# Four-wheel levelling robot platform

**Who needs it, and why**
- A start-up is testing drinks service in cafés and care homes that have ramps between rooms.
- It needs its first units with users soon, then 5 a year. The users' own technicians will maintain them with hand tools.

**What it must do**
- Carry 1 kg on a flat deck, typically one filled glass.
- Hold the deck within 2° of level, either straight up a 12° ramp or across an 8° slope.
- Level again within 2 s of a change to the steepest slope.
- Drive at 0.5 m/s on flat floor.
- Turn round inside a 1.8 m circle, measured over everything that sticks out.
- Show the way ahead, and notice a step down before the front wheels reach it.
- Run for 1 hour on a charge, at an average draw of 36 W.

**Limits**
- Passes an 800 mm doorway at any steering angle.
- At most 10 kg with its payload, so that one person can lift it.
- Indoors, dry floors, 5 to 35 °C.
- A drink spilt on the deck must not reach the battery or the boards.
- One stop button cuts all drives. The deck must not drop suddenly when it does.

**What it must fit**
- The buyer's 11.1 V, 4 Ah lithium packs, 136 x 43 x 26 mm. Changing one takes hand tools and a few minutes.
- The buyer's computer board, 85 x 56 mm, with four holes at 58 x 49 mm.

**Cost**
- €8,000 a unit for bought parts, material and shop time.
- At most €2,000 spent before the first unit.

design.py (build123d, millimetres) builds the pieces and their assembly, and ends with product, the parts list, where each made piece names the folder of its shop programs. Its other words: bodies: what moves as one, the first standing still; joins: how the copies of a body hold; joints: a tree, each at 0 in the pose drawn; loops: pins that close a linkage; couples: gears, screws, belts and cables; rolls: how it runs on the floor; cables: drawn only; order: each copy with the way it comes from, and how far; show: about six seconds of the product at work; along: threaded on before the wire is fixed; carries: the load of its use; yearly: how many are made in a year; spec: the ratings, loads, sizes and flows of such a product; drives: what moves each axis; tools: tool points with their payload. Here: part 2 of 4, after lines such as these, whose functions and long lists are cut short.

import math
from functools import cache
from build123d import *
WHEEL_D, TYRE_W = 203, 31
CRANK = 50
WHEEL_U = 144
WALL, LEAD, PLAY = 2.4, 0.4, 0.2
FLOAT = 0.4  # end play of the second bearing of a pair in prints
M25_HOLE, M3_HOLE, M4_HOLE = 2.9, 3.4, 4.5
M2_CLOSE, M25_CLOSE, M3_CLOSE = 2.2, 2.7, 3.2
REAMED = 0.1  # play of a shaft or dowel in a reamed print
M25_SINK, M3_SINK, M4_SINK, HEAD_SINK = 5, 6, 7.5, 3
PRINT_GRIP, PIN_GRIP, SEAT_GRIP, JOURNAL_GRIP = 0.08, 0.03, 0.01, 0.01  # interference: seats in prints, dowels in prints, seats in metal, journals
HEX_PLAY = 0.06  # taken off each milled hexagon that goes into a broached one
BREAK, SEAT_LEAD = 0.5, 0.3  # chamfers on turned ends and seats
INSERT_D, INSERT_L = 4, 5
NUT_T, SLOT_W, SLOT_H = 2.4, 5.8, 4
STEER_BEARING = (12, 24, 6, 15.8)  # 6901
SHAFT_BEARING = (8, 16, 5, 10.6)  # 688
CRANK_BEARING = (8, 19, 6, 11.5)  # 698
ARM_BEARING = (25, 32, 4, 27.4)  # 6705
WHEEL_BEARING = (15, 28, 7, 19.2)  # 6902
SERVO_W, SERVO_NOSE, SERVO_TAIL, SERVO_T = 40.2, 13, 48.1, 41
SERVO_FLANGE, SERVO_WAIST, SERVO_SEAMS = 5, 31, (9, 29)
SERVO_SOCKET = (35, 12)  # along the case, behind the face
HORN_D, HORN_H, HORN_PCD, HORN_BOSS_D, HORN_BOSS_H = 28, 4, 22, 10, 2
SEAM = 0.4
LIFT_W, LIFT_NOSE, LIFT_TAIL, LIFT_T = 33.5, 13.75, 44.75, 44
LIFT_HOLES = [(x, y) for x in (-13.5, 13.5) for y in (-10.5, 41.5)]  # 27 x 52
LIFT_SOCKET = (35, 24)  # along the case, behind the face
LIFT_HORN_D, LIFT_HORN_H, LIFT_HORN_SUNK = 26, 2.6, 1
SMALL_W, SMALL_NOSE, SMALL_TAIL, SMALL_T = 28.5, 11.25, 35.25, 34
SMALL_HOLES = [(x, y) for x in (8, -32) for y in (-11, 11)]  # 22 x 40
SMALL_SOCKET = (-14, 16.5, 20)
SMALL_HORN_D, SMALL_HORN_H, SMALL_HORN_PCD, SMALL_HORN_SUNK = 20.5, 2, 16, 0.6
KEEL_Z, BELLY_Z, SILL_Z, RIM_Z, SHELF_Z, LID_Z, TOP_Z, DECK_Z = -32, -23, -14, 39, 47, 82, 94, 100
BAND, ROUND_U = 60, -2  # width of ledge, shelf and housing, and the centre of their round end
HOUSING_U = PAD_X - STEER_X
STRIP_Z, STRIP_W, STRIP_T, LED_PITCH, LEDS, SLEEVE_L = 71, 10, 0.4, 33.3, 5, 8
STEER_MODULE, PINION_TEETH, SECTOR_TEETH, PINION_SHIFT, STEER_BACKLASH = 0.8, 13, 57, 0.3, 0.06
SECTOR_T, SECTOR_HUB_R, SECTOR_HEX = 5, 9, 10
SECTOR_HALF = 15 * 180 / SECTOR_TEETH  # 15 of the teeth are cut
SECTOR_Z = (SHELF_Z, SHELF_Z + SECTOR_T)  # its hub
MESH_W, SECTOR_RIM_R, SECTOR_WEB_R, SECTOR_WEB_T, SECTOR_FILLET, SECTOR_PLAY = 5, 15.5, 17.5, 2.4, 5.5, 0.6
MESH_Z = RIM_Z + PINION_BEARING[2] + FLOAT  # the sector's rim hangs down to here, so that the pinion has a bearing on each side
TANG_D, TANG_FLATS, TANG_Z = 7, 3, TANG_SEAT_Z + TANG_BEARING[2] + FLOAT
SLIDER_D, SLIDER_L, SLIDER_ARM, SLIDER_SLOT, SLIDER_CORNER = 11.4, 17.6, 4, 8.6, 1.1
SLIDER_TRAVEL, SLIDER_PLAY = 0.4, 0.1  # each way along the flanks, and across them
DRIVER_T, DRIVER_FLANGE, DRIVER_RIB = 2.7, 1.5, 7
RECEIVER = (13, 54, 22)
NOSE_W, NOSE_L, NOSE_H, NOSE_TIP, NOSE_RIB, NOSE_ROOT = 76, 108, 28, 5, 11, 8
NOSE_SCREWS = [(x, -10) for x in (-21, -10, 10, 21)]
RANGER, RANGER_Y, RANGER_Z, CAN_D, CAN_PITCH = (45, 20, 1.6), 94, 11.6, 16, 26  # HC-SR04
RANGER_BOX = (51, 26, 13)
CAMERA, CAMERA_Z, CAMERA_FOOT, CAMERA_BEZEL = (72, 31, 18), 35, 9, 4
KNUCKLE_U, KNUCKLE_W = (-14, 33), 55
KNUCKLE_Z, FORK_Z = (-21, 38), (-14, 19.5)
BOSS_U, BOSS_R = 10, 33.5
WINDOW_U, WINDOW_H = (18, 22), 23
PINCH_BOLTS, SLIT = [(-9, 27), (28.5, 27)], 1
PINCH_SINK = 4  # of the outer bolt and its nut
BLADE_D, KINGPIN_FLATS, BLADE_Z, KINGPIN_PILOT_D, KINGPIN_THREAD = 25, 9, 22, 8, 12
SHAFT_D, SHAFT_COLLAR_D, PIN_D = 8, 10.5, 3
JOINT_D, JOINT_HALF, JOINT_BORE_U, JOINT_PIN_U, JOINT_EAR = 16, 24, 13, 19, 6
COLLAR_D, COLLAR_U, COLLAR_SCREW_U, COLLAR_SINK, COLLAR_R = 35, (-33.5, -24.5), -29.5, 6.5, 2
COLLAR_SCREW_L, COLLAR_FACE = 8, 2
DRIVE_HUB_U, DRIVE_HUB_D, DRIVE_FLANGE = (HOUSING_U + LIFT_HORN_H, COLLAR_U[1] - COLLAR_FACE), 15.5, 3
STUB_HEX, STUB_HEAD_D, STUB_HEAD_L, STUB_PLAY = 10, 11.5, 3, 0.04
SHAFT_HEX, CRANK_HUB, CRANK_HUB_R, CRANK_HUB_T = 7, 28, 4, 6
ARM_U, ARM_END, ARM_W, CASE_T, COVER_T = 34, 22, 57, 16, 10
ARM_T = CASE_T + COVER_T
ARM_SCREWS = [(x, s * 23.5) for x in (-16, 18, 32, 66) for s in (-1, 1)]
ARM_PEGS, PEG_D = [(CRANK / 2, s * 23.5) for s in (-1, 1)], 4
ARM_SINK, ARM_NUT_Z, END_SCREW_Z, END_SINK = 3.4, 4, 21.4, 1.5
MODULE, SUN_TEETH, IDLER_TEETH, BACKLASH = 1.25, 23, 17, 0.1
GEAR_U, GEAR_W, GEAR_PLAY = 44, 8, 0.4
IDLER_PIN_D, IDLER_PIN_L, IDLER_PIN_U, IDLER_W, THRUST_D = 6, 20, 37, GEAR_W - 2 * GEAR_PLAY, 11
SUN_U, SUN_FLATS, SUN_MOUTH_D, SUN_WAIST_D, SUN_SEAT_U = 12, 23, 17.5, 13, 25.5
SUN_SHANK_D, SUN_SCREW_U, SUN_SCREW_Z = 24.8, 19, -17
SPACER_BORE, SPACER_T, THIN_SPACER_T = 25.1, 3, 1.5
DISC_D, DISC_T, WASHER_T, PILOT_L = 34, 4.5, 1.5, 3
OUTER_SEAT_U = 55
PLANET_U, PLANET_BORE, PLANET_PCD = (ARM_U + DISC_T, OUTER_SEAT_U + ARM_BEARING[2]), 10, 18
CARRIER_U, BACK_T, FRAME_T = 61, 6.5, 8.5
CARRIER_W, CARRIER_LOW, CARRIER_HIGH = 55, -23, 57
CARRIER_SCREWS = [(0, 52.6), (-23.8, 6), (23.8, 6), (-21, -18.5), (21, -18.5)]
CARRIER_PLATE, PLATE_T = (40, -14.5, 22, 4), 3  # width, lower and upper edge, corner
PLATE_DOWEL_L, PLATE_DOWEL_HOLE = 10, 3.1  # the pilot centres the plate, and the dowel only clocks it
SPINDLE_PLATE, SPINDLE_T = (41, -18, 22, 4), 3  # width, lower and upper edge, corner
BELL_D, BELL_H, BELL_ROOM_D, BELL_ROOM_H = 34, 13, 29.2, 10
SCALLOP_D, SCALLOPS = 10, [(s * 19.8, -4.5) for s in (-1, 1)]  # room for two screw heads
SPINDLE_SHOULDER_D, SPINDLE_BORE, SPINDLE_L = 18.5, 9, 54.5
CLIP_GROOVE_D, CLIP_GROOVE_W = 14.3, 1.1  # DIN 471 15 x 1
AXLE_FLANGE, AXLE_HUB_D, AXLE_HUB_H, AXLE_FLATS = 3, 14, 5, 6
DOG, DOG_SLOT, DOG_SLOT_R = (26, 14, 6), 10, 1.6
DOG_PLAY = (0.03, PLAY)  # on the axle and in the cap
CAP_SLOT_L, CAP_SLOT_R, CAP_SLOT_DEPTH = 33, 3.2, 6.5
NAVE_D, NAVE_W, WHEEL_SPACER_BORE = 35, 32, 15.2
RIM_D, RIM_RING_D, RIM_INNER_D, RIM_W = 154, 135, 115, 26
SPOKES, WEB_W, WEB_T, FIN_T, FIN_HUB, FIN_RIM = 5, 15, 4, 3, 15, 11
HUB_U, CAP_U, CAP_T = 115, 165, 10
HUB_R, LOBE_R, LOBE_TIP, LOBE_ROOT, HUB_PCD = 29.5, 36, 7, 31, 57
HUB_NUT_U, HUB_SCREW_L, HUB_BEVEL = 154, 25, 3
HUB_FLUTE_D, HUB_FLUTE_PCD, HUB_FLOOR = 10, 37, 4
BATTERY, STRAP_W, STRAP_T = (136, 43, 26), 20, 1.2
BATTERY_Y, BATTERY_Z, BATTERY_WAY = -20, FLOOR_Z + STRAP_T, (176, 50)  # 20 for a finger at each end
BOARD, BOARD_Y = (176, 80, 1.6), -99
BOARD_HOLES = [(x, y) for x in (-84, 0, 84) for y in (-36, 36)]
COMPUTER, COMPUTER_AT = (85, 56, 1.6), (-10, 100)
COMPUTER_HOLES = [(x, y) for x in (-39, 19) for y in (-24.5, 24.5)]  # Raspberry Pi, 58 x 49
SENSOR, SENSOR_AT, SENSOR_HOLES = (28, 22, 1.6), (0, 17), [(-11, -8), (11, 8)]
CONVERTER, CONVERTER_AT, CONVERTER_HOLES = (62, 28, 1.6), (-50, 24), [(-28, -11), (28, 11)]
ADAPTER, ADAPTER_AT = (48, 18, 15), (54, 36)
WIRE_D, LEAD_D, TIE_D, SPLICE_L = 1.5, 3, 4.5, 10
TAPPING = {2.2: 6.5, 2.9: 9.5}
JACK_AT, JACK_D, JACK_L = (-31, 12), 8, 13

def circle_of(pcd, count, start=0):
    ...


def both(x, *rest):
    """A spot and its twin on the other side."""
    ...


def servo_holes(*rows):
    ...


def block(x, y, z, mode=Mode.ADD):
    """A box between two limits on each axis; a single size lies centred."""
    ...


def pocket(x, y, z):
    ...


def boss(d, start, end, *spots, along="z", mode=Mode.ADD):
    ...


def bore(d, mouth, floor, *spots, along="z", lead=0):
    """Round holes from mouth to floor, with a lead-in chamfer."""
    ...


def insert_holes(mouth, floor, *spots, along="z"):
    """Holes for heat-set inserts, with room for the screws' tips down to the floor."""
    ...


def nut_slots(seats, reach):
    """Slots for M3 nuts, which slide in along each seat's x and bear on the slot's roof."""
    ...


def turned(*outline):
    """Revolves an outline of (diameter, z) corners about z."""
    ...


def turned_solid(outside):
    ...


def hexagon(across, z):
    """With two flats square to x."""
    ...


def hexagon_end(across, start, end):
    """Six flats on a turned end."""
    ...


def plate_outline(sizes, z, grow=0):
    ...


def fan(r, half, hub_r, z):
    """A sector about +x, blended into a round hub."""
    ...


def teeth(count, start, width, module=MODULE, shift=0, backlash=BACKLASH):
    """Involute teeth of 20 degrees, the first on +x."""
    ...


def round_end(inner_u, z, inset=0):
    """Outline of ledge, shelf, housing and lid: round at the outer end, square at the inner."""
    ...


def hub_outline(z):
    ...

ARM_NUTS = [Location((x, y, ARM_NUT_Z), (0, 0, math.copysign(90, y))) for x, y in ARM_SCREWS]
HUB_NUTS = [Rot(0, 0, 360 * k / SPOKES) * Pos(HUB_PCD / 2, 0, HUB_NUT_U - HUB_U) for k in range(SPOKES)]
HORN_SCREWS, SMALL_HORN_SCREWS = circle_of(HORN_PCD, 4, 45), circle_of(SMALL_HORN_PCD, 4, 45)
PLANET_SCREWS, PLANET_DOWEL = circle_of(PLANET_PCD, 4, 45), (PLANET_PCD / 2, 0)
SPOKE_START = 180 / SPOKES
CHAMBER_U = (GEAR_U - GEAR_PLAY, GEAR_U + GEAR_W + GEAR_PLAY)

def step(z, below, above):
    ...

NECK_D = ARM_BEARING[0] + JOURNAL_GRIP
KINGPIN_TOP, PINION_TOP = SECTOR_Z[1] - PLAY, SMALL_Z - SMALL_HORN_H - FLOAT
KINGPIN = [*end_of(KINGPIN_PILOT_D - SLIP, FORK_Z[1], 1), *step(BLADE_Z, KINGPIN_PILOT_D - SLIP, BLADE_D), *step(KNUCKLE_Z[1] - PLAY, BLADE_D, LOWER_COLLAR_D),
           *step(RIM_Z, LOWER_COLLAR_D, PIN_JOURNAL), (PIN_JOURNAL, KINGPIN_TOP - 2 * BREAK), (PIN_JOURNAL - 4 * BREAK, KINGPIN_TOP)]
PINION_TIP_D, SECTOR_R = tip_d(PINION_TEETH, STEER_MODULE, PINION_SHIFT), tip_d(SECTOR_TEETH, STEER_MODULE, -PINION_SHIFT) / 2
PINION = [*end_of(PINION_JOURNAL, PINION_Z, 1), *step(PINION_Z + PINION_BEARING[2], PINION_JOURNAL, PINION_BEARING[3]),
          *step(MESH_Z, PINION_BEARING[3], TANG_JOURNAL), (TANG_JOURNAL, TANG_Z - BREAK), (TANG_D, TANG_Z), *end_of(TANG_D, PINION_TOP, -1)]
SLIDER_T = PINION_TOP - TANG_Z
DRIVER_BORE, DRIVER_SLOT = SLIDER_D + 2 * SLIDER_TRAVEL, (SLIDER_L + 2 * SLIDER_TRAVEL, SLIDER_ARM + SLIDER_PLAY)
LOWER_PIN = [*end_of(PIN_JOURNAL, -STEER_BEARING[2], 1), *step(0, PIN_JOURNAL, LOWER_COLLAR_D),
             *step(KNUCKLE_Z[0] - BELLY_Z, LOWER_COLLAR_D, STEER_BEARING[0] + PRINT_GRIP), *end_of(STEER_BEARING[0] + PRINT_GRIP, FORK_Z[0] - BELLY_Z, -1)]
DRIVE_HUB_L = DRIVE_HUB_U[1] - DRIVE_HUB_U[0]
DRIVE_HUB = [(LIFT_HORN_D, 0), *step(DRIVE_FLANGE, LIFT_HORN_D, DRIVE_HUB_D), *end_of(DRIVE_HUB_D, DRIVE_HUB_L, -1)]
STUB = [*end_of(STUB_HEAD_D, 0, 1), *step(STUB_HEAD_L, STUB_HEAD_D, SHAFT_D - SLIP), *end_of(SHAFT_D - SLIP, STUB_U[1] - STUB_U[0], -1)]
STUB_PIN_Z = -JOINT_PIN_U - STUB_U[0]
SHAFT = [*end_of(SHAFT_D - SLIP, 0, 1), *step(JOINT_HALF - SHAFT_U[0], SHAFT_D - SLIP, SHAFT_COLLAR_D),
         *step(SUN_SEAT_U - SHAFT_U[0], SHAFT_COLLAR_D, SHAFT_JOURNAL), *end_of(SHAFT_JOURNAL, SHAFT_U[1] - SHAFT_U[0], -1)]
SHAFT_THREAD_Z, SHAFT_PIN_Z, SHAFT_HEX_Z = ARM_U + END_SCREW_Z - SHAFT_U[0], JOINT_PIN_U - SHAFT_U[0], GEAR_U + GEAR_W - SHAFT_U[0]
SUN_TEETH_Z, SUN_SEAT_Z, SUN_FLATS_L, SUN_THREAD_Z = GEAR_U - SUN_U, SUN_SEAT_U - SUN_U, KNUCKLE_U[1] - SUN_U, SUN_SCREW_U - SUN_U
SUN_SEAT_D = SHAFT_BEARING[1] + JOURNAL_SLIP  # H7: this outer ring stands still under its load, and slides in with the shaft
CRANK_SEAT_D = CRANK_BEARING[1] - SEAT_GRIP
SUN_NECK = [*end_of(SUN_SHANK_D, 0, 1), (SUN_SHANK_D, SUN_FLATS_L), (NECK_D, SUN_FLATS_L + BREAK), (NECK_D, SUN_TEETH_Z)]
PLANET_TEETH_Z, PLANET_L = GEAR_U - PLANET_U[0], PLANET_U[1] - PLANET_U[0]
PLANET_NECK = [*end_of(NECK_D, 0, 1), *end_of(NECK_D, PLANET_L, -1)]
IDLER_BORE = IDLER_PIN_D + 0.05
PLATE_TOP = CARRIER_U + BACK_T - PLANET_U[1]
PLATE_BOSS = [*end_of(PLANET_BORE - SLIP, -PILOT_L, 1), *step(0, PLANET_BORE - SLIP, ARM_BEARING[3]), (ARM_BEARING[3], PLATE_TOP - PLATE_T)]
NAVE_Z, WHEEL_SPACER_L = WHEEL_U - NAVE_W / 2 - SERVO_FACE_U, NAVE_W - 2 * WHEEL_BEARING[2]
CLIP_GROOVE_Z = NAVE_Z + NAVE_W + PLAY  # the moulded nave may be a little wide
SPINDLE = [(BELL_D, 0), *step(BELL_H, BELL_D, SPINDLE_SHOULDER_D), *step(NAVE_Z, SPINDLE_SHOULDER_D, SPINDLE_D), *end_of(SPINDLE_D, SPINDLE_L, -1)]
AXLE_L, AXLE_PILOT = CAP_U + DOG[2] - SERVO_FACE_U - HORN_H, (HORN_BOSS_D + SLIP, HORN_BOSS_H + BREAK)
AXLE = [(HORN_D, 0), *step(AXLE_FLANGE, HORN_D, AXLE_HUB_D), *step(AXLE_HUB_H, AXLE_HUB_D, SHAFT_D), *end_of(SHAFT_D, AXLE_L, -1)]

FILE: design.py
@cache
def make_nose():
    """From its root at y = 0, with its underside on z = 0."""
    width, length, height = RANGER_BOX
    screws = [(x, z - KEEL_Z) for x, z in NOSE_SCREWS]
    with BuildPart() as nose:
        with BuildSketch(Plane.YZ):
            Polygon((0, 0), (NOSE_L - 1, 0), (NOSE_L, 1), (NOSE_L, NOSE_TIP), (NOSE_ROOT, NOSE_H), (0, NOSE_H), align=None)
        extrude(amount=NOSE_W / 2, both=True)
        slope = nose.faces().sort_by(Axis.Z)[-2]
        fillet(slope.edges().group_by(Axis.X)[0] + slope.edges().group_by(Axis.X)[-1], 2)
        pocket(NOSE_W - 2 * NOSE_RIB, (NOSE_ROOT, NOSE_L), (NOSE_TIP, NOSE_H))
        pocket(8, (0, NOSE_ROOT), (NOSE_TIP + 8, NOSE_H))
        with Locations((0, RANGER_Y)):
            block(width, length, (0, height))
            pocket(RANGER[0] + 2 * PLAY, RANGER[1] + 2 * PLAY, (RANGER_Z, height))
            pocket(RANGER[0] - 3, RANGER[1] - 2, (RANGER_Z - 4, height))
            pocket(14, (-length / 2, 0), (RANGER_Z - 2, height))
            bore(CAN_D + 2 * PLAY, height, 0, *both(CAN_PITCH / 2, 0))
        bore(M3_HOLE, NOSE_ROOT, 0, *screws, along="y")
    return nose.part


# ---------------------------------------------------------------- steering


@cache
def make_knuckle():
    bottom, top = KNUCKLE_Z
    seat_r, half_flats = (SUN_SHANK_D - PRINT_GRIP) / 2, (SUN_FLATS - PRINT_GRIP) / 2
    with BuildPart() as knuckle:
        for low, high, corner in ((FORK_Z[1], top, 2.5), (bottom, FORK_Z[0], 12)):
            with BuildSketch(Plane.XY.offset(low)) as cheek:
                with Locations((sum(KNUCKLE_U) / 2, 0)):
                    Rectangle(KNUCKLE_U[1] - KNUCKLE_U[0], KNUCKLE_W)
                fillet(cheek.vertices().group_by(Axis.X)[0], corner)
                chamfer(cheek.vertices().group_by(Axis.X)[-1], 1)
            extrude(amount=high - low)
        with BuildSketch(Plane.YZ.offset(BOSS_U)):
            Circle(BOSS_R)
            Rectangle(2 * BOSS_R, 2 * FORK_Z[1], mode=Mode.INTERSECT)
        extrude(amount=KNUCKLE_U[1] - BOSS_U)
        with BuildSketch(Plane.YZ.offset(SUN_U)):  # the sun's shank is pressed in to the floor, and held by its flats
            Circle(seat_r)
            Rectangle(2 * half_flats, SUN_SHANK_D, mode=Mode.INTERSECT)
        extrude(amount=SUN_FLATS_L, mode=Mode.SUBTRACT)
        chamfer(knuckle.faces().sort_by(Axis.X)[-1].inner_wires().edges(), LEAD)
        corner = math.sqrt(seat_r ** 2 - half_flats ** 2)
        bore(2, SUN_U, KNUCKLE_U[1], *both(half_flats, corner), *both(half_flats, -corner), along="x")  # reliefs for the cutter
        bore(SUN_MOUTH_D + 2, BOSS_U, SUN_U, along="x")
        bore(M4_HOLE, bottom, 0, (SUN_SCREW_U, 0))
        bore(M4_SINK, bottom, SUN_SCREW_Z, (SUN_SCREW_U, 0))
        with BuildSketch(Plane.XY.offset(BLADE_Z - FLOAT)):  # the kingpin's blade, which the two bolts pinch
            Circle(BLADE_D / 2 + REAMED)
            Rectangle(BLADE_D + 1, KINGPIN_FLATS + REAMED, mode=Mode.INTERSECT)
        extrude(amount=top - FORK_Z[1], mode=Mode.SUBTRACT)
        chamfer(knuckle.faces().sort_by(Axis.Z)[-1].inner_wires().edges(), LEAD)
        bore(KINGPIN_PILOT_D, FORK_Z[1], BLADE_Z)  # in line with the lower pin
        bore(STEER_BEARING[0], bottom, FORK_Z[0], lead=LEAD)
        for side in (-1, 1):
            pocket((BOSS_U, KNUCKLE_U[1] - 3), (side * 17, side * 26), WINDOW_H)
            pocket(WINDOW_U, (side * 17, side * BOSS_R), WINDOW_H)
            pocket((-3, 22), (side * 11, side * 24), (FORK_Z[1] + 4, top))  # hollow under the shelf
            with BuildSketch(Plane.XZ.offset(side * KNUCKLE_W / 2)):
                with Locations(PINCH_BOLTS[1]):
                    RegularPolygon(SLOT_W / 2, 6, major_radius=False, rotation=30)
            extrude(amount=-side * PINCH_SINK, mode=Mode.SUBTRACT)
        pocket(KNUCKLE_U, SLIT, (FORK_Z[1], top))
        bore(M3_HOLE, -KNUCKLE_W / 2, KNUCKLE_W / 2, *PINCH_BOLTS, along="y")
    return knuckle.part


@cache
def make_kingpin():
    with BuildPart() as pin:
        turned_solid(KINGPIN)
        for side in (-1, 1):
            pocket(BLADE_D, (side * KINGPIN_FLATS / 2, side * BLADE_D), (BLADE_Z, KNUCKLE_Z[1]))
        hexagon_end(SECTOR_HEX - HEX_PLAY, SECTOR_Z[0], KINGPIN_TOP)
        bore(M3_HOLE, -KINGPIN_FLATS, KINGPIN_FLATS, PINCH_BOLTS[0], along="y")
        bore(4, KINGPIN_TOP, KINGPIN_TOP - KINGPIN_THREAD)  # M4
    return pin.part


@cache
def make_steering_sector():
    """Its hub stands on z = 0; its rim, with hardened teeth, hangs down beside the kingpin's bearing"""
    low = MESH_Z - SECTOR_Z[0]
    with BuildPart() as sector:
        teeth(SECTOR_TEETH, low, MESH_W, STEER_MODULE, -PINION_SHIFT, STEER_BACKLASH)
        boss(2 * SECTOR_WEB_R, 0, SECTOR_WEB_T)
        boss(2 * SECTOR_HUB_R, 0, SECTOR_T)
        bore(2 * SECTOR_RIM_R, low, 0)
        extrude(fan(SECTOR_R + 1, SECTOR_HALF, SECTOR_HUB_R, low), SECTOR_T - low, dir=(0, 0, 1), mode=Mode.INTERSECT)
        extrude(hexagon(SECTOR_HEX, 0), SECTOR_T, mode=Mode.SUBTRACT)
    return sector.part


@cache
def make_steering_pinion():
    """Hardened. It runs in a bearing on each side of its teeth, so the tang on top takes torque only"""
    with BuildPart() as pinion:
        turned_solid(PINION)
        for side in (-1, 1):
            pocket((side * TANG_FLATS / 2, side * TANG_D), 2 * TANG_D, (TANG_Z, PINION_TOP))
        teeth(PINION_TEETH, MESH_Z, MESH_W, STEER_MODULE, PINION_SHIFT, STEER_BACKLASH)
    return pinion.part


def slider_outline(d, length, width):
    """A disc with two arms along x, and round corners."""
    with BuildSketch() as outline:
        Circle(d / 2)
        RectangleRounded(length, width, SLIDER_CORNER)
        fillet(outline.vertices().filter_by(lambda v: abs(math.hypot(v.X, v.Y) - d / 2) < 0.01 and abs(v.Y) > 1), SLIDER_CORNER)
    return outline.sketch


@cache
def make_pinion_slider():
    """An Oldham slider: it moves one way in the driver and the other way on the tang, in PTFE grease"""
    with BuildPart() as slider:
        extrude(slider_outline(SLIDER_D, SLIDER_L, SLIDER_ARM), SLIDER_T)
        with BuildSketch():
            RectangleRounded(TANG_FLATS + SLIDER_PLAY, SLIDER_SLOT, SLIDER_CORNER)
        extrude(amount=SLIDER_T, mode=Mode.SUBTRACT)
        chamfer(slider.faces().filter_by(Axis.Z).edges(), SEAT_LEAD)
    return slider.part


@cache
def make_pinion_driver():
    """Screwed to the horn; the slider lies in its window, whose flanks a rib deepens between the screws' heads"""
    with BuildPart() as driver:
        boss(SMALL_HORN_D, 0, DRIVER_T)
        for side in (-1, 1):
            pocket(SMALL_HORN_D, (side * DRIVER_RIB / 2, side * SMALL_HORN_D), (DRIVER_FLANGE, DRIVER_T))
        extrude(slider_outline(DRIVER_BORE, *DRIVER_SLOT), DRIVER_T, mode=Mode.SUBTRACT)
        bore(M2_CLOSE, 0, DRIVER_FLANGE, *SMALL_HORN_SCREWS)
    return driver.part


@cache
def make_lower_pin():
    with BuildPart() as pin:
        turned_solid(LOWER_PIN)
    return pin.part


# ---------------------------------------------------------------- lift


@cache
def make_drive_hub():
    """Its hexagon centres it on the horn's boss, and drives the stub"""
    with BuildPart() as hub:
        turned_solid(DRIVE_HUB)
        extrude(hexagon(STUB_HEX + STUB_PLAY, 0), DRIVE_HUB_L, mode=Mode.SUBTRACT)
        bore(M25_CLOSE, 0, DRIVE_FLANGE, *HORN_SCREWS)
    return hub.part


@cache
def make_collar():
    """Covers the drive hub and carries no torque. Its outer face lies on z = 0."""
    length, screw = COLLAR_U[1] - COLLAR_U[0], (0, COLLAR_SCREW_U - COLLAR_U[1])
    holes, seat = HORN_SCREWS + both(HORN_PCD / 2, 0), DRIVE_HUB_D / 2 + COLLAR_SCREW_L - BREAK
    with BuildPart() as collar:
        boss(COLLAR_D, -length, 0)
        fillet(collar.edges().group_by(Axis.Z)[-1], COLLAR_R)
        bore(DRIVE_HUB_D + PLAY, -length, -COLLAR_FACE, lead=LEAD)
        bore(STUB_HEAD_D + 1, 0, -length, lead=LEAD)
        bore(M25_HOLE, 0, -length, *holes)
        bore(M25_SINK, 0, -COLLAR_SINK, *holes)
        insert_holes(seat, 0, screw, along="y")
        bore(M3_SINK, COLLAR_D / 2, seat, screw, along="y")
    return collar.part


@cache
def make_lift_stub():
    """Its short hexagon slides and rocks in the drive hub, so the joint's centre is set by the leg alone"""
    with BuildPart() as stub:
        turned_solid(STUB)
        hexagon_end(STUB_HEX - HEX_PLAY, 0, STUB_HEAD_L)
        bore(PIN_D, -SHAFT_D, SHAFT_D, (0, STUB_PIN_Z), along="y")
    return stub.part


@cache
def make_lift_shaft():
    with BuildPart() as shaft:
        turned_solid(SHAFT)
        hexagon_end(SHAFT_HEX - HEX_PLAY, SHAFT_HEX_Z, SHAFT[-1][1])
        bore(3, -SHAFT_D, SHAFT_D, (0, SHAFT_THREAD_Z), along="x")  # M3
        bore(PIN_D, -SHAFT_D, SHAFT_D, (0, SHAFT_PIN_Z), along="x")
    return shaft.part


@cache
def make_crank_hub():
    """Takes the shaft's hexagon, and spreads its torque and the wheel's tilting moment into the arm cover"""
    with BuildPart() as hub:
        with BuildSketch():
            RectangleRounded(CRANK_HUB, CRANK_HUB, CRANK_HUB_R)
        extrude(amount=CRANK_HUB_T)
        chamfer(hub.faces().sort_by(Axis.Z)[-1].edges(), LEAD)
        boss(CRANK_BEARING[3], -GEAR_PLAY, 0)  # meets the bearing's inner ring
        extrude(hexagon(SHAFT_HEX, -GEAR_PLAY), GEAR_PLAY + CRANK_HUB_T, mode=Mode.SUBTRACT)
        bore(M3_CLOSE, -CRANK_HUB, CRANK_HUB, (0, CRANK_HUB_T / 2), along="x")
    return hub.part


@cache
def make_sun_gear():
    length = SUN_TEETH_Z + GEAR_W
    with BuildPart() as sun:
        turned_solid(SUN_NECK)
        teeth(SUN_TEETH, SUN_TEETH_Z, GEAR_W)
        bore(SUN_WAIST_D, 0, length)
        bore(SUN_MOUTH_D, 0, SUN_SEAT_Z)
        bore(SUN_SEAT_D, SUN_SEAT_Z, SUN_SEAT_Z + SHAFT_BEARING[2], lead=SEAT_LEAD)
        bore(CRANK_SEAT_D, length, length - CRANK_BEARING[2], lead=SEAT_LEAD)
        for side in (-1, 1):
            pocket((side * SUN_FLATS / 2, side * NECK_D), NECK_D, (0, SUN_FLATS_L))
        bore(4, -NECK_D, 0, (0, SUN_THREAD_Z), along="y")  # M4, keeps the leg in the knuckle
    return sun.part


@cache
def make_spacer(inside, outside, length):
    with BuildPart() as spacer:
        turned((inside, 0), (outside, 0), (outside, length), (inside, length))
    return spacer.part


def make_gear_spacer():
    """Between a gear and its bearing's inner ring: the press's stop, where the hob leaves no shoulder"""
    return make_spacer(SPACER_BORE, ARM_BEARING[3], SPACER_T)


def make_thin_spacer():
    return make_spacer(SPACER_BORE, ARM_BEARING[3], THIN_SPACER_T)


@cache
def make_idler_gear():
    with BuildPart() as idler:
        teeth(IDLER_TEETH, 0, IDLER_W)
        bore(IDLER_BORE, IDLER_W, 0, lead=SEAT_LEAD)
        bore(IDLER_BORE, 0, IDLER_W, lead=SEAT_LEAD)
    return idler.part


@cache
def make_planet_gear():
    with BuildPart() as planet:
        turned_solid(PLANET_NECK)
        teeth(SUN_TEETH, PLANET_TEETH_Z, GEAR_W)
        bore(PLANET_BORE, PLANET_L, 0, lead=SEAT_LEAD)
        bore(PLANET_BORE, 0, PLANET_L, lead=SEAT_LEAD)
        bore(M3_CLOSE, PLANET_L, 0, *PLANET_SCREWS)
        bore(PLATE_DOWEL_HOLE, PLANET_L, PLANET_L - PLATE_DOWEL_L / 2 - 1, PLANET_DOWEL)
    return planet.part


def arm_blank(low, high, hollow):
    """The outline of both arm halves, with the gear chamber, side pockets and screw holes."""
    with BuildSketch(Plane.XY.offset(low)) as outline:
        with Locations((CRANK / 2, 0)):
            RectangleRounded(CRANK + 2 * ARM_END, ARM_W, 3)
    extrude(outline.sketch, high - low)
    with BuildSketch(Plane.XY.offset(CHAMBER_U[0] - ARM_U)) as chamber:
        with Locations((CRANK / 2, 0)):
            SlotCenterToCenter(CRANK, MODULE * (SUN_TEETH + 2) + 2)
    extrude(chamber.sketch, GEAR_W + 2 * GEAR_PLAY, mode=Mode.SUBTRACT)
    with Locations(*[(x, y) for x in (1, CRANK - 1) for y in (-22.8, 22.8)]):
        pocket(24, 6.6, hollow)
    bore(M3_HOLE, high, low, *ARM_SCREWS)

@cache
def make_arm_case():
    _, seat_d, seat_w, ring_d = ARM_BEARING
    planet, idler, floor = (CRANK, 0), (CRANK / 2, 0), CHAMBER_U[0] - ARM_U
    thrust = GEAR_U + GEAR_PLAY - PLAY - ARM_U
    with BuildPart() as case:
        arm_blank(0, CASE_T, (WALL, CASE_T))
        chamfer(case.faces().sort_by(Axis.Z)[0].outer_wire().edges(), 0.8)
        bore(ring_d + 2, 0, CASE_T, (0, 0), planet)
        bore(seat_d - PRINT_GRIP, 0, seat_w, lead=LEAD)
        bore(DISC_D + 0.6, 0, DISC_T, planet)
        bore(seat_d - PRINT_GRIP, DISC_T, DISC_T + seat_w, planet, lead=LEAD)
        boss(THRUST_D, floor, thrust, idler)
        bore(IDLER_PIN_D - PIN_GRIP, thrust, IDLER_PIN_U - ARM_U, idler, lead=LEAD)
        nut_slots(ARM_NUTS, 6)
        boss(PEG_D, CASE_T, CASE_T + 2, *ARM_PEGS)
    return case.part


@cache
def make_arm_cover():
    _, seat_d, _, ring_d = ARM_BEARING
    planet, idler, roof = (CRANK, 0), (CRANK / 2, 0), CHAMBER_U[1] - ARM_U
    thrust = GEAR_U + GEAR_W - GEAR_PLAY + PLAY - ARM_U
    with BuildPart() as cover:
        arm_blank(CASE_T, ARM_T, (CASE_T, ARM_T - WALL))
        chamfer(cover.faces().sort_by(Axis.Z)[-1].outer_wire().edges(), 0.8)
        with BuildSketch(Plane.XY.offset(CASE_T)):  # the crank hub is pressed in here
            RectangleRounded(CRANK_HUB - PRINT_GRIP, CRANK_HUB - PRINT_GRIP, CRANK_HUB_R - PRINT_GRIP / 2)
        extrude(amount=roof + CRANK_HUB_T - CASE_T, mode=Mode.SUBTRACT)
        bore(SHAFT_D + 2 * PLAY, ARM_T, roof)
        bore(ring_d + 2, ARM_T, CASE_T, planet)
        bore(seat_d - PRINT_GRIP, ARM_T, OUTER_SEAT_U - FLOAT - ARM_U, planet, lead=LEAD)
        boss(THRUST_D, thrust, roof, idler)
        bore(IDLER_PIN_D + REAMED, thrust, IDLER_PIN_U + IDLER_PIN_L + LEAD - ARM_U, idler, lead=LEAD)
        bore(PEG_D + 2 * PLAY, CASE_T, CASE_T + WALL, *ARM_PEGS, lead=LEAD)  # the pegs only guide: shaft and bearing line the cover up
        bore(M3_SINK, ARM_T, ARM_T - ARM_SINK, *ARM_SCREWS)  # sunk, since the carrier sweeps this face
        bore(M3_HOLE, -ARM_END, 0, (0, END_SCREW_Z), along="x")  # this screw draws the shaft against the hub, and takes no torque
        bore(M3_SINK, -ARM_END, END_SINK - ARM_END, (0, END_SCREW_Z), along="x")
        for side in (-1, 1):
            bore(2.5, side * ARM_W / 2, side * (ARM_W / 2 - 3), (0, END_SCREW_Z), along="y")  # side hole, left empty
    return cover.part


@cache
def make_planet_washer():
    """The carrier's four screws bear on it, so they clamp metal only"""
    with BuildPart() as washer:
        boss(ARM_BEARING[3], 0, WASHER_T)
        bore(PLANET_BORE + 2 * PLAY, 0, WASHER_T)
        bore(M3_CLOSE, 0, WASHER_T, *PLANET_SCREWS)
    return washer.part


@cache
def make_planet_disc():
    """A cap round the screws' heads, which also keeps the washer on the planet."""
    seat = DISC_T - WASHER_T
    with BuildPart() as disc:
        boss(DISC_D, 0, seat)
        boss(PLANET_BORE + PRINT_GRIP, seat, DISC_T + 2 * PILOT_L)  # pilot
        chamfer(disc.edges().group_by(Axis.Z)[-1], LEAD)
        bore(M3_SINK, 0, seat, *PLANET_SCREWS)
    return disc.part


# ---------------------------------------------------------------- wheel drive


def carrier_outline(inset=0):
    with BuildSketch() as outline:
        with Locations((0, (CARRIER_LOW + CARRIER_HIGH) / 2)):
            RectangleRounded(CARRIER_W - 2 * inset, CARRIER_HIGH - CARRIER_LOW - 2 * inset, 3 - inset)
    return outline.sketch


def carrier_lugs(grow=0):
    """Where the back plate reaches through the frame's skirt, at the screws."""
    with BuildSketch() as lugs:
        with Locations(*CARRIER_SCREWS):
            Rectangle(14 + 2 * grow, 10 + 2 * grow)
    return lugs.sketch


@cache
def make_carrier_plate():
    """Joins the wheel servo to the planet. Its boss meets the planet's outer bearing on z = 0"""
    with BuildPart() as plate:
        turned_solid(PLATE_BOSS)
        extrude(plate_outline(CARRIER_PLATE, PLATE_TOP - PLATE_T), PLATE_T)
        bore(3, 0, PLATE_TOP, *PLANET_SCREWS)  # M3
        bore(PIN_D - SEAT_GRIP, 0, PLATE_DOWEL_L / 2, PLANET_DOWEL)
        bore(M25_CLOSE, PLATE_TOP, 0, *servo_holes(0, 1))
    return plate.part


@cache
def make_carrier_back():
    seat = BACK_T - PLATE_T
    with BuildPart() as back:
        extrude(carrier_lugs(), BACK_T)
        extrude(carrier_outline(), BACK_T, mode=Mode.INTERSECT)
        extrude(carrier_outline(1.8), BACK_T)
        extrude(plate_outline(CARRIER_PLATE, seat - PLAY, PLAY), BACK_T, mode=Mode.SUBTRACT)
        bore(ARM_BEARING[3] + 2 * PLAY, seat - PLAY, 0, lead=LEAD)
        bore(M25_HOLE, 0, BACK_T, *servo_holes(2))
        bore(M25_SINK, 0, seat, *servo_holes(0, 1, 2))
        insert_holes(BACK_T, 0, *CARRIER_SCREWS)
    return back.part


@cache
def make_carrier_frame():
    top = BACK_T + FRAME_T
    with BuildPart() as frame:
        extrude(carrier_outline(), top)
        chamfer(frame.faces().sort_by(Axis.Z)[-1].edges(), 0.8)
        extrude(carrier_outline(1.6), BACK_T, mode=Mode.SUBTRACT)
        extrude(carrier_lugs(PLAY), BACK_T, mode=Mode.SUBTRACT)
        extrude(servo_outline(0, PLAY), top, mode=Mode.SUBTRACT)
        chamfer(frame.faces().sort_by(Axis.Z)[-1].inner_wires().edges(), LEAD)
        bore(M3_HOLE, top, BACK_T, *CARRIER_SCREWS)
    return frame.part


@cache
def make_spindle():
    groove = (CLIP_GROOVE_Z, CLIP_GROOVE_Z + CLIP_GROOVE_W)
    with BuildPart() as spindle:
        turned_solid(SPINDLE)
        boss(BELL_D, *groove, mode=Mode.SUBTRACT)
        boss(CLIP_GROOVE_D, *groove)
        extrude(plate_outline(SPINDLE_PLATE, 0), SPINDLE_T)
        bore(BELL_ROOM_D, 0, BELL_ROOM_H, lead=SEAT_LEAD)
        bore(SPINDLE_BORE, 0, SPINDLE_L)
        bore(M25_CLOSE, SPINDLE_T, 0, *servo_holes(0, 1))
        bore(SCALLOP_D, BELL_H, SPINDLE_T, *SCALLOPS)
    return spindle.part


def make_wheel_spacer():
    """Between the inner rings of the wheel's bearings"""
    return make_spacer(WHEEL_SPACER_BORE, SPINDLE_SHOULDER_D, WHEEL_SPACER_L)


@cache
def make_wheel_axle():
    with BuildPart() as axle:
        turned_solid(AXLE)
        bore(AXLE_PILOT[0], 0, AXLE_PILOT[1], lead=SEAT_LEAD)  # on the horn's boss
        bore(M25_CLOSE, AXLE_FLANGE, 0, *HORN_SCREWS)
        for side in (-1, 1):
            pocket((side * AXLE_FLATS / 2, side * SHAFT_D), SHAFT_D, (AXLE_L - DOG[2], AXLE_L))
    return axle.part


@cache
def make_drive_dog():
    """An Oldham slider: it moves one way on the axle's flats and the other way in the cap, so it passes torque only"""
    length, width, thickness = DOG
    with BuildPart() as dog:
        block(length, width, (0, thickness))
        with BuildSketch():
            RectangleRounded(AXLE_FLATS + DOG_PLAY[0], DOG_SLOT, DOG_SLOT_R)
        extrude(amount=thickness, mode=Mode.SUBTRACT)
    return dog.part


@cache
def make_hub():
    """Five fingers reach between the spokes to the cap."""
    length, web, fin = CAP_U - HUB_U, WHEEL_U - WEB_T / 2 - HUB_U, WHEEL_U - FIN_HUB - HUB_U
    with BuildPart() as hub:
        extrude(hub_outline(0), length)
        chamfer(hub.faces().sort_by(Axis.Z)[0].edges(), HUB_BEVEL)
        bore(NAVE_D + 2 * PLAY, length, 0, lead=1)
        bore(NAVE_D + 2 * PLAY, 0, length, lead=1)
        bore(HUB_FLUTE_D, length, HUB_FLOOR, *circle_of(HUB_FLUTE_PCD, SPOKES))  # lighten it
        with PolarLocations(0, SPOKES, SPOKE_START):
            pocket((0, LOBE_R), WEB_W + 2 * PLAY, (web, length))
            pocket((0, LOBE_R), FIN_T + 2 * PLAY, (fin - PLAY, length))
        bore(M3_HOLE, length, length + CAP_T - HUB_SCREW_L - 1, *circle_of(HUB_PCD, SPOKES))
        nut_slots(HUB_NUTS, 8)
    return hub.part


@cache
def make_hub_cap():
    """Its inner face lies on z = 0; five tongues reach between the fingers and press on the spokes."""
    web, fin = WHEEL_U + WEB_T / 2 - CAP_U, WHEEL_U + FIN_HUB - CAP_U
    with BuildPart() as cap:
        extrude(hub_outline(0), CAP_T)
        chamfer(cap.faces().sort_by(Axis.Z)[-1].edges(), 1)
        with BuildSketch():  # the drive dog slides in here
            RectangleRounded(CAP_SLOT_L, DOG[1] + DOG_PLAY[1], CAP_SLOT_R)
        extrude(amount=CAP_SLOT_DEPTH, mode=Mode.SUBTRACT)
        chamfer(cap.faces().sort_by(Axis.Z)[0].inner_wires().edges(), LEAD)
        with BuildSketch():
            with PolarLocations(0, SPOKES, SPOKE_START):
                Rectangle(HUB_R, WEB_W, align=(Align.MIN, Align.CENTER))
            Circle(HUB_R - PLAY, mode=Mode.INTERSECT)
            Circle(NAVE_D / 2 + PLAY, mode=Mode.SUBTRACT)
        extrude(amount=web)
        with PolarLocations(0, SPOKES, SPOKE_START):
            pocket((0, LOBE_R), FIN_T + 2 * PLAY, (web, fin + PLAY))
        bore(M3_HOLE, CAP_T, 0, *circle_of(HUB_PCD, SPOKES))
    return cap.part


@cache
def make_power_board():
    length, width, thickness = BOARD
    with BuildPart() as board:
        with BuildSketch():
            RectangleRounded(length, width, 3)
            with Locations(*BOARD_HOLES):
                Circle(1.6, mode=Mode.SUBTRACT)
        extrude(amount=thickness)
    return board.part


# ---------------------------------------------------------------- bought parts


@cache
def make_screw(d, length):
    """ISO 4762."""
    head_d, key = {2.5: (4.5, 2), 3: (5.5, 2.5), 4: (7, 3)}[d]
    with BuildPart() as screw:
        turned((0, -length), (d, -length), (d, 0), (head_d, 0), (head_d, 0.9 * d), (0.9 * head_d, d), (0, d))
        with BuildSketch(Plane.XY.offset(d)):
            RegularPolygon(key / 2, 6, major_radius=False)
        extrude(amount=-0.55 * d, mode=Mode.SUBTRACT)
    return screw.part


@cache
def make_low_screw(length):
    """M2 with a low head, in the style of DIN 7984."""
    head_d, head_h, key = 3.8, 1.3, 1.3
    with BuildPart() as screw:
        turned_solid([(2, -length), *step(0, 2, head_d), (head_d, 0.9 * head_h), (0.9 * head_d, head_h)])
        extrude(hexagon(key, head_h), -1, mode=Mode.SUBTRACT)
    return screw.part


@cache
def make_button_screw():
    """ISO 7380 M3."""
    with BuildPart() as screw:
        with BuildSketch(Plane.XZ):
            with BuildLine():
                Polyline((1.3, 1.65), (0, 1.65), (0, -HUB_SCREW_L), (1.5, -HUB_SCREW_L), (1.5, 0), (2.85, 0), (2.85, 0.4))
                RadiusArc((2.85, 0.4), (1.3, 1.65), -3.3)
            make_face()
        revolve(axis=Axis.Z)
        with BuildSketch(Plane.XY.offset(1.65)):
            RegularPolygon(1, 6, major_radius=False)
        extrude(amount=-1.1, mode=Mode.SUBTRACT)
    return screw.part


@cache
def make_tapping_screw(d):
    length, (head_d, head_h) = TAPPING[d], {2.2: (4.2, 1.8), 2.9: (5.5, 2.4)}[d]
    with BuildPart() as screw:
        turned((0, -length), (0.2 * d, -length), (d, 0.8 * d - length), (d, 0), (head_d, 0), (head_d, 0.58 * head_h), (0.66 * head_d, head_h), (0, head_h))
    return screw.part


@cache
def make_nut(d):
    """ISO 4032; M8 is the thin ISO 4035."""
    flats, height = {3: (5.5, NUT_T), 4: (7, 3.2), 8: (13, 4)}[d]
    with BuildPart() as nut:
        with BuildSketch():
            RegularPolygon(flats / 2, 6, major_radius=False)
            Circle(d / 2, mode=Mode.SUBTRACT)
        extrude(amount=height)
    return nut.part


@cache
def make_lock_nut():
    """ISO 10511 M4."""
    with BuildPart() as nut:
        add(make_nut(4))
        turned((4, 3.2), (6.6, 3.2), (6.6, 4.5), (5.6, 5), (4, 5))
    return nut.part


@cache
def make_insert():
    with BuildPart() as insert:
        turned((3, -INSERT_L), (INSERT_D, -INSERT_L), (INSERT_D, 0), (3, 0))
    return insert.part


@cache
def make_dowel(d, length):
    """ISO 2338."""
    with BuildPart() as dowel:
        boss(d, 0, length)
        chamfer(dowel.edges().filter_by(GeomType.CIRCLE), d / 10)
    return dowel.part


@cache
def make_spring_pin(length):
    """ISO 8752, about its middle."""
    with BuildPart() as pin:
        Cylinder(PIN_D / 2, length)
        chamfer(pin.edges().filter_by(GeomType.CIRCLE), 0.3)
        Cylinder(PIN_D / 2 - 0.6, length, mode=Mode.SUBTRACT)
        pocket(0.36, (-PIN_D, 0), length)
    return pin.part


@cache
def make_circlip():
    """DIN 471 15 x 1."""
    inner = CLIP_GROOVE_D / 2
    with BuildPart() as clip:
        with BuildSketch():
            with Locations((0, 0.44)):
                Circle(inner + 1.76)
            with Locations((0, -0.6 * inner)):
                Rectangle(10.1, inner, align=(Align.CENTER, Align.MAX))
            Circle(inner + 3.6, mode=Mode.INTERSECT)
            Circle(inner, mode=Mode.SUBTRACT)
            Rectangle(3.3, 2 * inner, align=(Align.CENTER, Align.MAX), mode=Mode.SUBTRACT)
            with Locations(*both(3.35, -8.4)):
                Circle(0.85, mode=Mode.SUBTRACT)
        extrude(amount=1)
    return clip.part


@cache
def make_inner_ring(bearing):
    d, _, width, ring_d = bearing
    with BuildPart() as ring:
        turned((d, 0), (ring_d, 0), (ring_d, width), (d, width))
    return ring.part


@cache
def make_outer_ring(bearing):
    """With the balls and the shields, which lie a little below the faces."""
    _, d, width, ring_d = bearing
    lip = ring_d + 0.55 * (d - ring_d)
    with BuildPart() as ring:
        turned((ring_d + 0.1, 0.3), (lip, 0.3), (lip, 0), (d, 0), (d, width), (lip, width), (lip, width - 0.3), (ring_d + 0.1, width - 0.3))
    return ring.part


@cache
def make_flanged_ring(bearing, flange):
    """An outer ring with a flange on z = 0."""
    with BuildPart() as ring:
        add(make_outer_ring(bearing))
        add(make_spacer(bearing[1], *flange))
    return ring.part


def servo_outline(z, grow=0):
    with BuildSketch(Plane.XY.offset(z)) as outline:
        with Locations((0, (SERVO_TAIL - SERVO_NOSE) / 2)):
            Rectangle(SERVO_W + 2 * grow, SERVO_NOSE + SERVO_TAIL + 2 * grow)
        chamfer(outline.vertices(), 4.5)
    return outline.sketch


@cache
def make_servo_case():
    """Its face lies on z = 0, the output on the z axis, the tail toward +y."""
    along, behind = SERVO_SOCKET
    with BuildPart() as case:
        with BuildSketch(Plane.XY.offset(-SERVO_T)):
            with Locations((0, (SERVO_TAIL - SERVO_NOSE) / 2)):
                RectangleRounded(SERVO_WAIST, SERVO_NOSE + SERVO_TAIL - 3, 5)
        extrude(amount=SERVO_T)
        for z in (-SERVO_FLANGE, -SERVO_T):
            extrude(servo_outline(z), SERVO_FLANGE)
        for z in SERVO_SEAMS:  # between the front, middle and back of the case
            with BuildSketch(Plane.XY.offset(-z)):
                with Locations((0, (SERVO_TAIL - SERVO_NOSE) / 2)):
                    Rectangle(SERVO_W, SERVO_NOSE + SERVO_TAIL)
                    RectangleRounded(SERVO_WAIST - 2 * SEAM, SERVO_NOSE + SERVO_TAIL - 3 - 2 * SEAM, 5 - SEAM, mode=Mode.SUBTRACT)
            extrude(amount=SEAM, mode=Mode.SUBTRACT)
        bore(2.5, 0, -SERVO_T, *servo_holes(0, 1, 2))
        bore(10.06, 0, -8)
        with Locations(*both(SERVO_WAIST / 2, along, -behind)):  # two keyed bus sockets
            pocket(8, 10, 5)
    return case.part


@cache
def make_servo_horn():
    with BuildPart() as horn:
        turned((0, -7.9), (10, -7.9), (10, 0.2), (HORN_D, 0.2), (HORN_D, HORN_H), (0, HORN_H))
        boss(HORN_BOSS_D, HORN_H, HORN_H + HORN_BOSS_H)
        bore(2.5, HORN_H, 0.2, *HORN_SCREWS)
    return horn.part


@cache
def make_lift_servo_case():
    """Its face lies on z = 0, the output on the z axis, the tail toward +y"""
    along, behind = LIFT_SOCKET
    with BuildPart() as case:
        with BuildSketch():
            with Locations((0, (LIFT_TAIL - LIFT_NOSE) / 2)):
                RectangleRounded(LIFT_W, LIFT_NOSE + LIFT_TAIL, 2)
        extrude(amount=-LIFT_T)
        chamfer(case.faces().sort_by(Axis.Z)[0].edges(), 1)
        bore(2.5, 0, -5, *LIFT_HOLES)
        bore(10.06, 0, -8)
        bore(LIFT_HORN_D + 0.2, 0, -LIFT_HORN_SUNK - 0.1)
        with Locations(*both(LIFT_W / 2, along, -behind)):  # two keyed bus sockets
            pocket(8, 5, 10)
    return case.part


@cache
def make_lift_servo_horn():
    with BuildPart() as horn:
        turned_solid([(10, -7.9), *step(-LIFT_HORN_SUNK, 10, LIFT_HORN_D), *step(LIFT_HORN_H, LIFT_HORN_D, HORN_BOSS_D), (HORN_BOSS_D, LIFT_HORN_H + HORN_BOSS_H)])
        bore(2.5, LIFT_HORN_H, -LIFT_HORN_SUNK, *HORN_SCREWS)
    return horn.part


@cache
def make_steering_servo_case():
    """Horn down: its face lies on z = 0, the tail toward -x"""
    x, y, z = SMALL_SOCKET
    with BuildPart() as case:
        with BuildSketch():
            with Locations(((SMALL_NOSE - SMALL_TAIL) / 2, 0)):
                RectangleRounded(SMALL_NOSE + SMALL_TAIL, SMALL_W, 2)
        extrude(amount=SMALL_T)
        chamfer(case.faces().sort_by(Axis.Z)[-1].edges(), 1)
        bore(2.5, 0, 5, *SMALL_HOLES)
        bore(8.06, 0, 6)
        bore(SMALL_HORN_D + 0.2, 0, SMALL_HORN_SUNK + 0.1)
        with Locations((x, y, z), (x, -y, z)):  # two keyed bus sockets
            block(10, 2 * y - SMALL_W, 10)
            pocket(10, 3.6, 8)
    return case.part


@cache
def make_steering_servo_horn():
    with BuildPart() as horn:
        turned((0, -SMALL_HORN_H), (SMALL_HORN_D, -SMALL_HORN_H), (SMALL_HORN_D, SMALL_HORN_SUNK), (8, SMALL_HORN_SUNK), (8, 5.9), (0, 5.9))
        bore(2, -SMALL_HORN_H, SMALL_HORN_SUNK, *SMALL_HORN_SCREWS)
    return horn.part


@cache
def make_joint_yoke():
    """About the cross's centre; the ears lie on x."""
    with BuildPart() as yoke:
        with BuildSketch(Plane.YZ):
            Circle(4)
            Rectangle(8, 9, align=(Align.CENTER, Align.MIN))
            with Locations((0, 9)):
                Rectangle(JOINT_D, JOINT_HALF - 9, align=(Align.CENTER, Align.MIN))
            Circle(2.02, mode=Mode.SUBTRACT)
        extrude(amount=JOINT_D / 2, both=True)
        boss(JOINT_D, -4, JOINT_HALF, mode=Mode.INTERSECT)
        pocket(9.2, JOINT_D, (-4, 9))
        bore(SHAFT_D, JOINT_HALF, JOINT_BORE_U, lead=0.3)
        bore(PIN_D, -JOINT_D, JOINT_D, (0, JOINT_PIN_U), along="x")
    return yoke.part


@cache
def make_joint_cross():
    with BuildPart() as cross:
        Box(9, 9, 8)
        chamfer(cross.edges().filter_by(Axis.Z), 1.5)
        for along in "xy":
            boss(4, -7.6, 7.6, along=along)
    return cross.part


@cache
def make_tyre():
    r, bead = TYRE_W / 2, RIM_D / 2
    centre = WHEEL_D / 2 - r
    with BuildPart() as tyre:
        with BuildSketch(Plane.XZ):
            with Locations((centre, 0)):
                Circle(r)
            with Locations((bead, 0)):
                Rectangle(20, TYRE_W, align=(Align.MAX, Align.CENTER), mode=Mode.SUBTRACT)
                Rectangle(4, RIM_W - 6, align=(Align.MAX, Align.CENTER))
            with Locations((centre, 0)):
                with PolarLocations(r, 7, -57, 114, endpoint=True):  # ribbed tread
                    Rectangle(1.6, 0.9, mode=Mode.SUBTRACT)
        revolve(axis=Axis.Z)
    return tyre.part


@cache
def make_rim():
    _, seat_d, seat_w, _ = WHEEL_BEARING
    half, well = RIM_W / 2, RIM_W / 2 - 3
    side = [(RIM_D - 8, well), (RIM_D, well), (RIM_D, half), (RIM_RING_D, half), (RIM_RING_D - 3, half - 3), (RIM_INNER_D + 4, 5), (RIM_INNER_D, WEB_T / 2)]
    with BuildPart() as rim:
        turned(*side, *[(d, -z) for d, z in reversed(side)])
        with BuildSketch(Plane.XY.offset(-WEB_T / 2)) as webs:
            Circle(RIM_INNER_D / 2 + 2)
            Circle(RIM_INNER_D / 2, mode=Mode.SUBTRACT)
            with PolarLocations(0, SPOKES, SPOKE_START):
                Rectangle(RIM_INNER_D / 2 + 1, WEB_W, align=(Align.MIN, Align.CENTER))
            fillet(webs.vertices().filter_by(lambda v: abs(math.hypot(v.X, v.Y) - RIM_INNER_D / 2) < 0.1 and abs(v.Y) > 1), 4)
        extrude(amount=WEB_T)
        for k in range(SPOKES):
            with BuildSketch(Plane.XZ.rotated((0, 0, SPOKE_START + 360 * k / SPOKES))):
                Polygon((0, -FIN_HUB), (HUB_R, -FIN_HUB), (RIM_RING_D / 2, -FIN_RIM), (RIM_RING_D / 2, FIN_RIM), (HUB_R, FIN_HUB), (0, FIN_HUB), align=None)
            extrude(amount=FIN_T / 2, both=True)
        boss(NAVE_D, -NAVE_W / 2, NAVE_W / 2)
        bore(seat_d - 4, -NAVE_W / 2, NAVE_W / 2)
        for way in (-1, 1):
            bore(seat_d - PRINT_GRIP, way * NAVE_W / 2, way * (NAVE_W / 2 - seat_w), lead=LEAD)
        with Locations(Rot(0, 0, 2 * 360 / SPOKES)):  # valve
            boss(11, RIM_INNER_D / 2 - 3, RIM_INNER_D / 2 + 6, (0, 2), along="x")
            boss(7, RIM_INNER_D / 2 - 6, RIM_INNER_D / 2, (0, 2), along="x")
    return rim.part


def along_strip(run):
    """A place on the housing's wall, that far along the LED strip; its x points outward."""
    straight, r = ROUND_U - HOUSING_U, BAND / 2
    bend = min(max(run - straight, 0) / r, math.pi)
    beyond = run - straight - bend * r
    return Pos(ROUND_U, 0) * Rot(0, 0, math.degrees(bend) - 90) * Pos(r, beyond, 0)


@cache
def make_led_strip():
    with BuildPart() as strip:
        extrude(round_end(HOUSING_U + STRIP_T, -STRIP_W / 2, -STRIP_T), STRIP_W)
        extrude(round_end(HOUSING_U, -STRIP_W / 2), STRIP_W, mode=Mode.SUBTRACT)
        pocket((HOUSING_U, along_strip(LEDS * LED_PITCH).position.X), (0, BAND), STRIP_W)
        with Locations(*[along_strip((k + 0.5) * LED_PITCH) for k in range(LEDS)]):
            block((STRIP_T / 4, 2), 5, 5)
            bore(4, 2, 1.7, along="x")
        with Locations(*[along_strip((k + 0.5) * LED_PITCH + 5) for k in range(LEDS)]):  # each LED's capacitor
            block((STRIP_T / 4, 1.2), 1.2, 2)
        with Locations(along_strip(2.2), *[along_strip(k * LED_PITCH) for k in range(1, LEDS)]):  # three solder pads at each cutting line
            with Locations((0, 0, -2.9), (0, 0, 0), (0, 0, 2.9)):
                block((STRIP_T / 4, STRIP_T + 0.2), 3.6, 1.6)
    return strip.part


@cache
def make_lead_sleeve():
    """Over the strip's soldered end."""
    with BuildPart() as sleeve:
        block((STRIP_T, 1.8), (-SLEEVE_L, 0), STRIP_W + 0.6)
        fillet(sleeve.faces().sort_by(Axis.X)[-1].edges().filter_by(Axis.Y), 1)
    return sleeve.part


@cache
def make_splice_sleeve():
    """Over a joint in one of the wheel's wires, along y."""
    with BuildPart() as sleeve:
        boss(WIRE_D + 0.8, -SPLICE_L / 2, SPLICE_L / 2, along="y")
        bore(WIRE_D, -SPLICE_L / 2, SPLICE_L / 2, along="y")
    return sleeve.part


@cache
def make_webcam():
    """Its foot lies on z = 0; it looks along z."""
    width, height, depth = CAMERA
    face = CAMERA_FOOT + depth
    with BuildPart() as camera:
        with BuildSketch(Plane.XY.offset(CAMERA_FOOT)):
            RectangleRounded(width, height, 13)
        extrude(amount=depth)
        fillet(camera.faces().sort_by(Axis.Z)[0].edges(), 6)
        fillet(camera.faces().sort_by(Axis.Z)[-1].edges(), 1.5)
        with BuildSketch(Plane.XY.offset(face - CAMERA_BEZEL)):  # seam behind the bezel
            Rectangle(width + 1, height + 1)
            RectangleRounded(width - 2 * SEAM, height - 2 * SEAM, 13 - SEAM, mode=Mode.SUBTRACT)
        extrude(amount=SEAM, mode=Mode.SUBTRACT)
        block((-27, 13), (-9, 9), (0, CAMERA_FOOT))
        with BuildSketch(Plane.XY.offset(face)):
            with Locations((-8, 0)):
                SlotOverall(37, 19)
        extrude(amount=-1.2, mode=Mode.SUBTRACT)
        bore(7, face - 1.2, face - 4, (-16, 0), lead=2)  # lens
        bore(15, face - 1.2, face - 1.6, (-16, 0))
        bore(1.2, face - 1.2, face - 2.5, *[(x, y) for x in (-1, 2, 5) for y in (-3, 0, 3)])  # microphone
    return camera.part


@cache
def make_ranger_board():
    length, width, thickness = RANGER
    with BuildPart() as board:
        block(length, width, (0, thickness))
        with Locations((-14, 0), (0, 3), (14, 0)):
            block(9, 4, (thickness, thickness + 1.6))
        with Locations(*[(x, y) for x in (-19, -7, 7, 19) for y in (-6, 7)]):
            block(2, 1.2, (thickness, thickness + 0.7))
        block(10.2, (-9.5, -7), (thickness, thickness + 5.5))  # header, and the plug on its bent pins
        block(10.2, (-24, -9.5), (thickness + 3, thickness + 5.5))
    return board.part


@cache
def make_ranger_can():
    with BuildPart() as can:
        boss(CAN_D, -11.4, 0)
        bore(CAN_D - 3, -11.4, -10.6)
    return can.part


@cache
def make_receiver():
    width, length, height = RECEIVER
    with BuildPart() as box:
        block(width, length, (0, height))
        chamfer(box.edges(), 1)
        with Locations((width / 2, 15, height / 2)):  # socket
            pocket(6, 8, 4)
    return box.part


@cache
def make_battery():
    length, width, height = BATTERY
    with BuildPart() as pack:
        block(length, width, (0, height))
        fillet(pack.edges().filter_by(Axis.X), 3)
    return pack.part


@cache
def make_strap():
    _, width, height = BATTERY
    with BuildPart() as strap:
        block(STRAP_W, width + 2 * STRAP_T, (BELLY_Z - BATTERY_Z, height + STRAP_T))
        pocket(STRAP_W, width, (-WALL, height))
    return strap.part


def module(size, holes, hole_d):
    with BuildSketch() as board:
        RectangleRounded(size[0], size[1], 2)
        with Locations(*holes):
            Circle(hole_d / 2, mode=Mode.SUBTRACT)
    extrude(board.sketch, size[2])


@cache
def make_computer():
    top = COMPUTER[2]
    with BuildPart() as computer:
        module(COMPUTER, COMPUTER_HOLES, 2.7)
        with Locations((0, -19), (0, -1)):  # USB sockets
            block((27, 44.5), 14, (top, top + 16))
            with Locations((0, 0, top + 4), (0, 0, top + 12)):
                pocket((36, 44.5), 12.2, 5)
        block((23, 44.5), (10, 26), (top, top + 13.5))  # network socket
        block((-35.5, 15.5), (22, 27), (top, top + 8.5))  # pin header
        block((-36, -27), (-29, -21.5), (top, top + 3.2))  # supply socket
        block((-21, -6), (-3, 12), (top, top + 3))
        with Locations(*[(x, 4.5) for x in (-20.4, -17, -13.5, -10, -6.6)]):  # heat sink
            block(1.2, 15, (top, top + 10))
    return computer.part


@cache
def make_balance_sensor():
    top = SENSOR[2]
    with BuildPart() as sensor:
        module(SENSOR, SENSOR_HOLES, 2.5)
        block(4, 4, (top, top + 1))
        block((-4, 8), (-10.5, -5), (top, top + 7))  # keyed socket
        pocket((-3, 7), (-9.7, -5.8), (top + 2, top + 7))
    return sensor.part


@cache
def make_converter():
    top = CONVERTER[2]
    with BuildPart() as converter:
        module(CONVERTER, CONVERTER_HOLES, 2.5)
        block(13, 13, (top, top + 8))
        boss(10, top, top + 11, *both(14, 0))
        with Locations(*both(26, 0)):  # terminals
            block(8, 10, (top, top + 10))
    return converter.part


@cache
def make_bus_adapter():
    length, width, height = ADAPTER
    with BuildPart() as adapter:
        block(length, width, (0, height))
        chamfer(adapter.edges(), 1)
        with Locations(*both(length / 2, 0, height / 2)):  # bus and USB sockets
            pocket(8, 10, 5)
    return adapter.part


@cache
def make_stop_body():
    with BuildPart() as body:
        turned((0, -13), (22, -13), (22, 0), (29.5, 0), (29.5, 10), (27.5, 11), (18.3, 11), (18.3, 5), (0, 5))
    return body.part


@cache
def make_stop_head():
    with BuildPart() as head:
        boss(30, 20, 39)
        fillet(head.edges().group_by(Axis.Z)[-1], 9.5)
        boss(18, 10.2, 20)
    return head.part


@cache
def make_stop_nut():
    with BuildPart() as nut:
        turned((22, -6), (29, -6), (29, 0), (22, 0))
        bore(2.9, 0, -6, *circle_of(29, 12))
    return nut.part


@cache
def make_stop_contacts():
    with BuildPart() as contacts:
        block(29.5, 29.5, (-19, -13))
        fillet(contacts.edges().filter_by(Axis.Z), 2)
        block(38, 9.7, (-47, -19))
        with Locations(*both(19, 0, -39)):  # the wires go in here
            pocket(12, 4.5, 4.5)
    return contacts.part


@cache
def make_switch():
    with BuildPart() as switch:
        block(15, 21, (0, 2))
        block(12.7, 19, (-11, 0))
        with BuildSketch(Plane.YZ):
            Polygon((-8.3, 2), (8.3, 2), (8.3, 5), (0, 3), (-8.3, 3), align=None)
        extrude(amount=5, both=True)
        with BuildSketch(Plane.YZ):  # snap wedges
            for side in (-1, 1):
                Polygon((side * 9.4, -0.8), (side * 10.15, -2.9), (side * 9.4, -8), align=None)
        extrude(amount=2.8, both=True)
        with GridLocations(0, 7, 1, 2):
            block(4.8, 0.8, (-17, -11))
    return switch.part


@cache
def make_charge_socket():
    """For a 5.5 x 2.1 plug, with an M8 x 1 thread"""
    with BuildPart() as socket:
        turned_solid([(6.5, -JACK_L), *step(-8, 6.5, JACK_D), *step(0, JACK_D, 10), (10, 2)])
        bore(5.6, 2, -7.5)
        boss(2, -7.5, 0)
    return socket.part


@cache
def make_cable_tie():
    """Closed round a bundle along y, its tail cut flush."""
    r, width, strap, head = TIE_D / 2, 2.5, 1, (5, 4.7, 3.6)
    with BuildPart() as tie:
        with Locations((-r - strap / 2, 0, -r - head[2] / 2)):
            Box(*head)
            fillet(tie.edges().filter_by(Axis.Z), 1)
            fillet(tie.faces().sort_by(Axis.Z)[0].edges(), strap / 3)
            Box(2 * strap, width + 0.6, head[2], mode=Mode.SUBTRACT)
            Box(strap, width, head[2])
        with BuildSketch(Plane.XZ):
            for size, mode in ((r + strap, Mode.ADD), (r, Mode.SUBTRACT)):
                Circle(size, mode=mode)
                Rectangle(size, size, align=Align.MAX, mode=mode)
        extrude(amount=width / 2, both=True)
    return tie.part
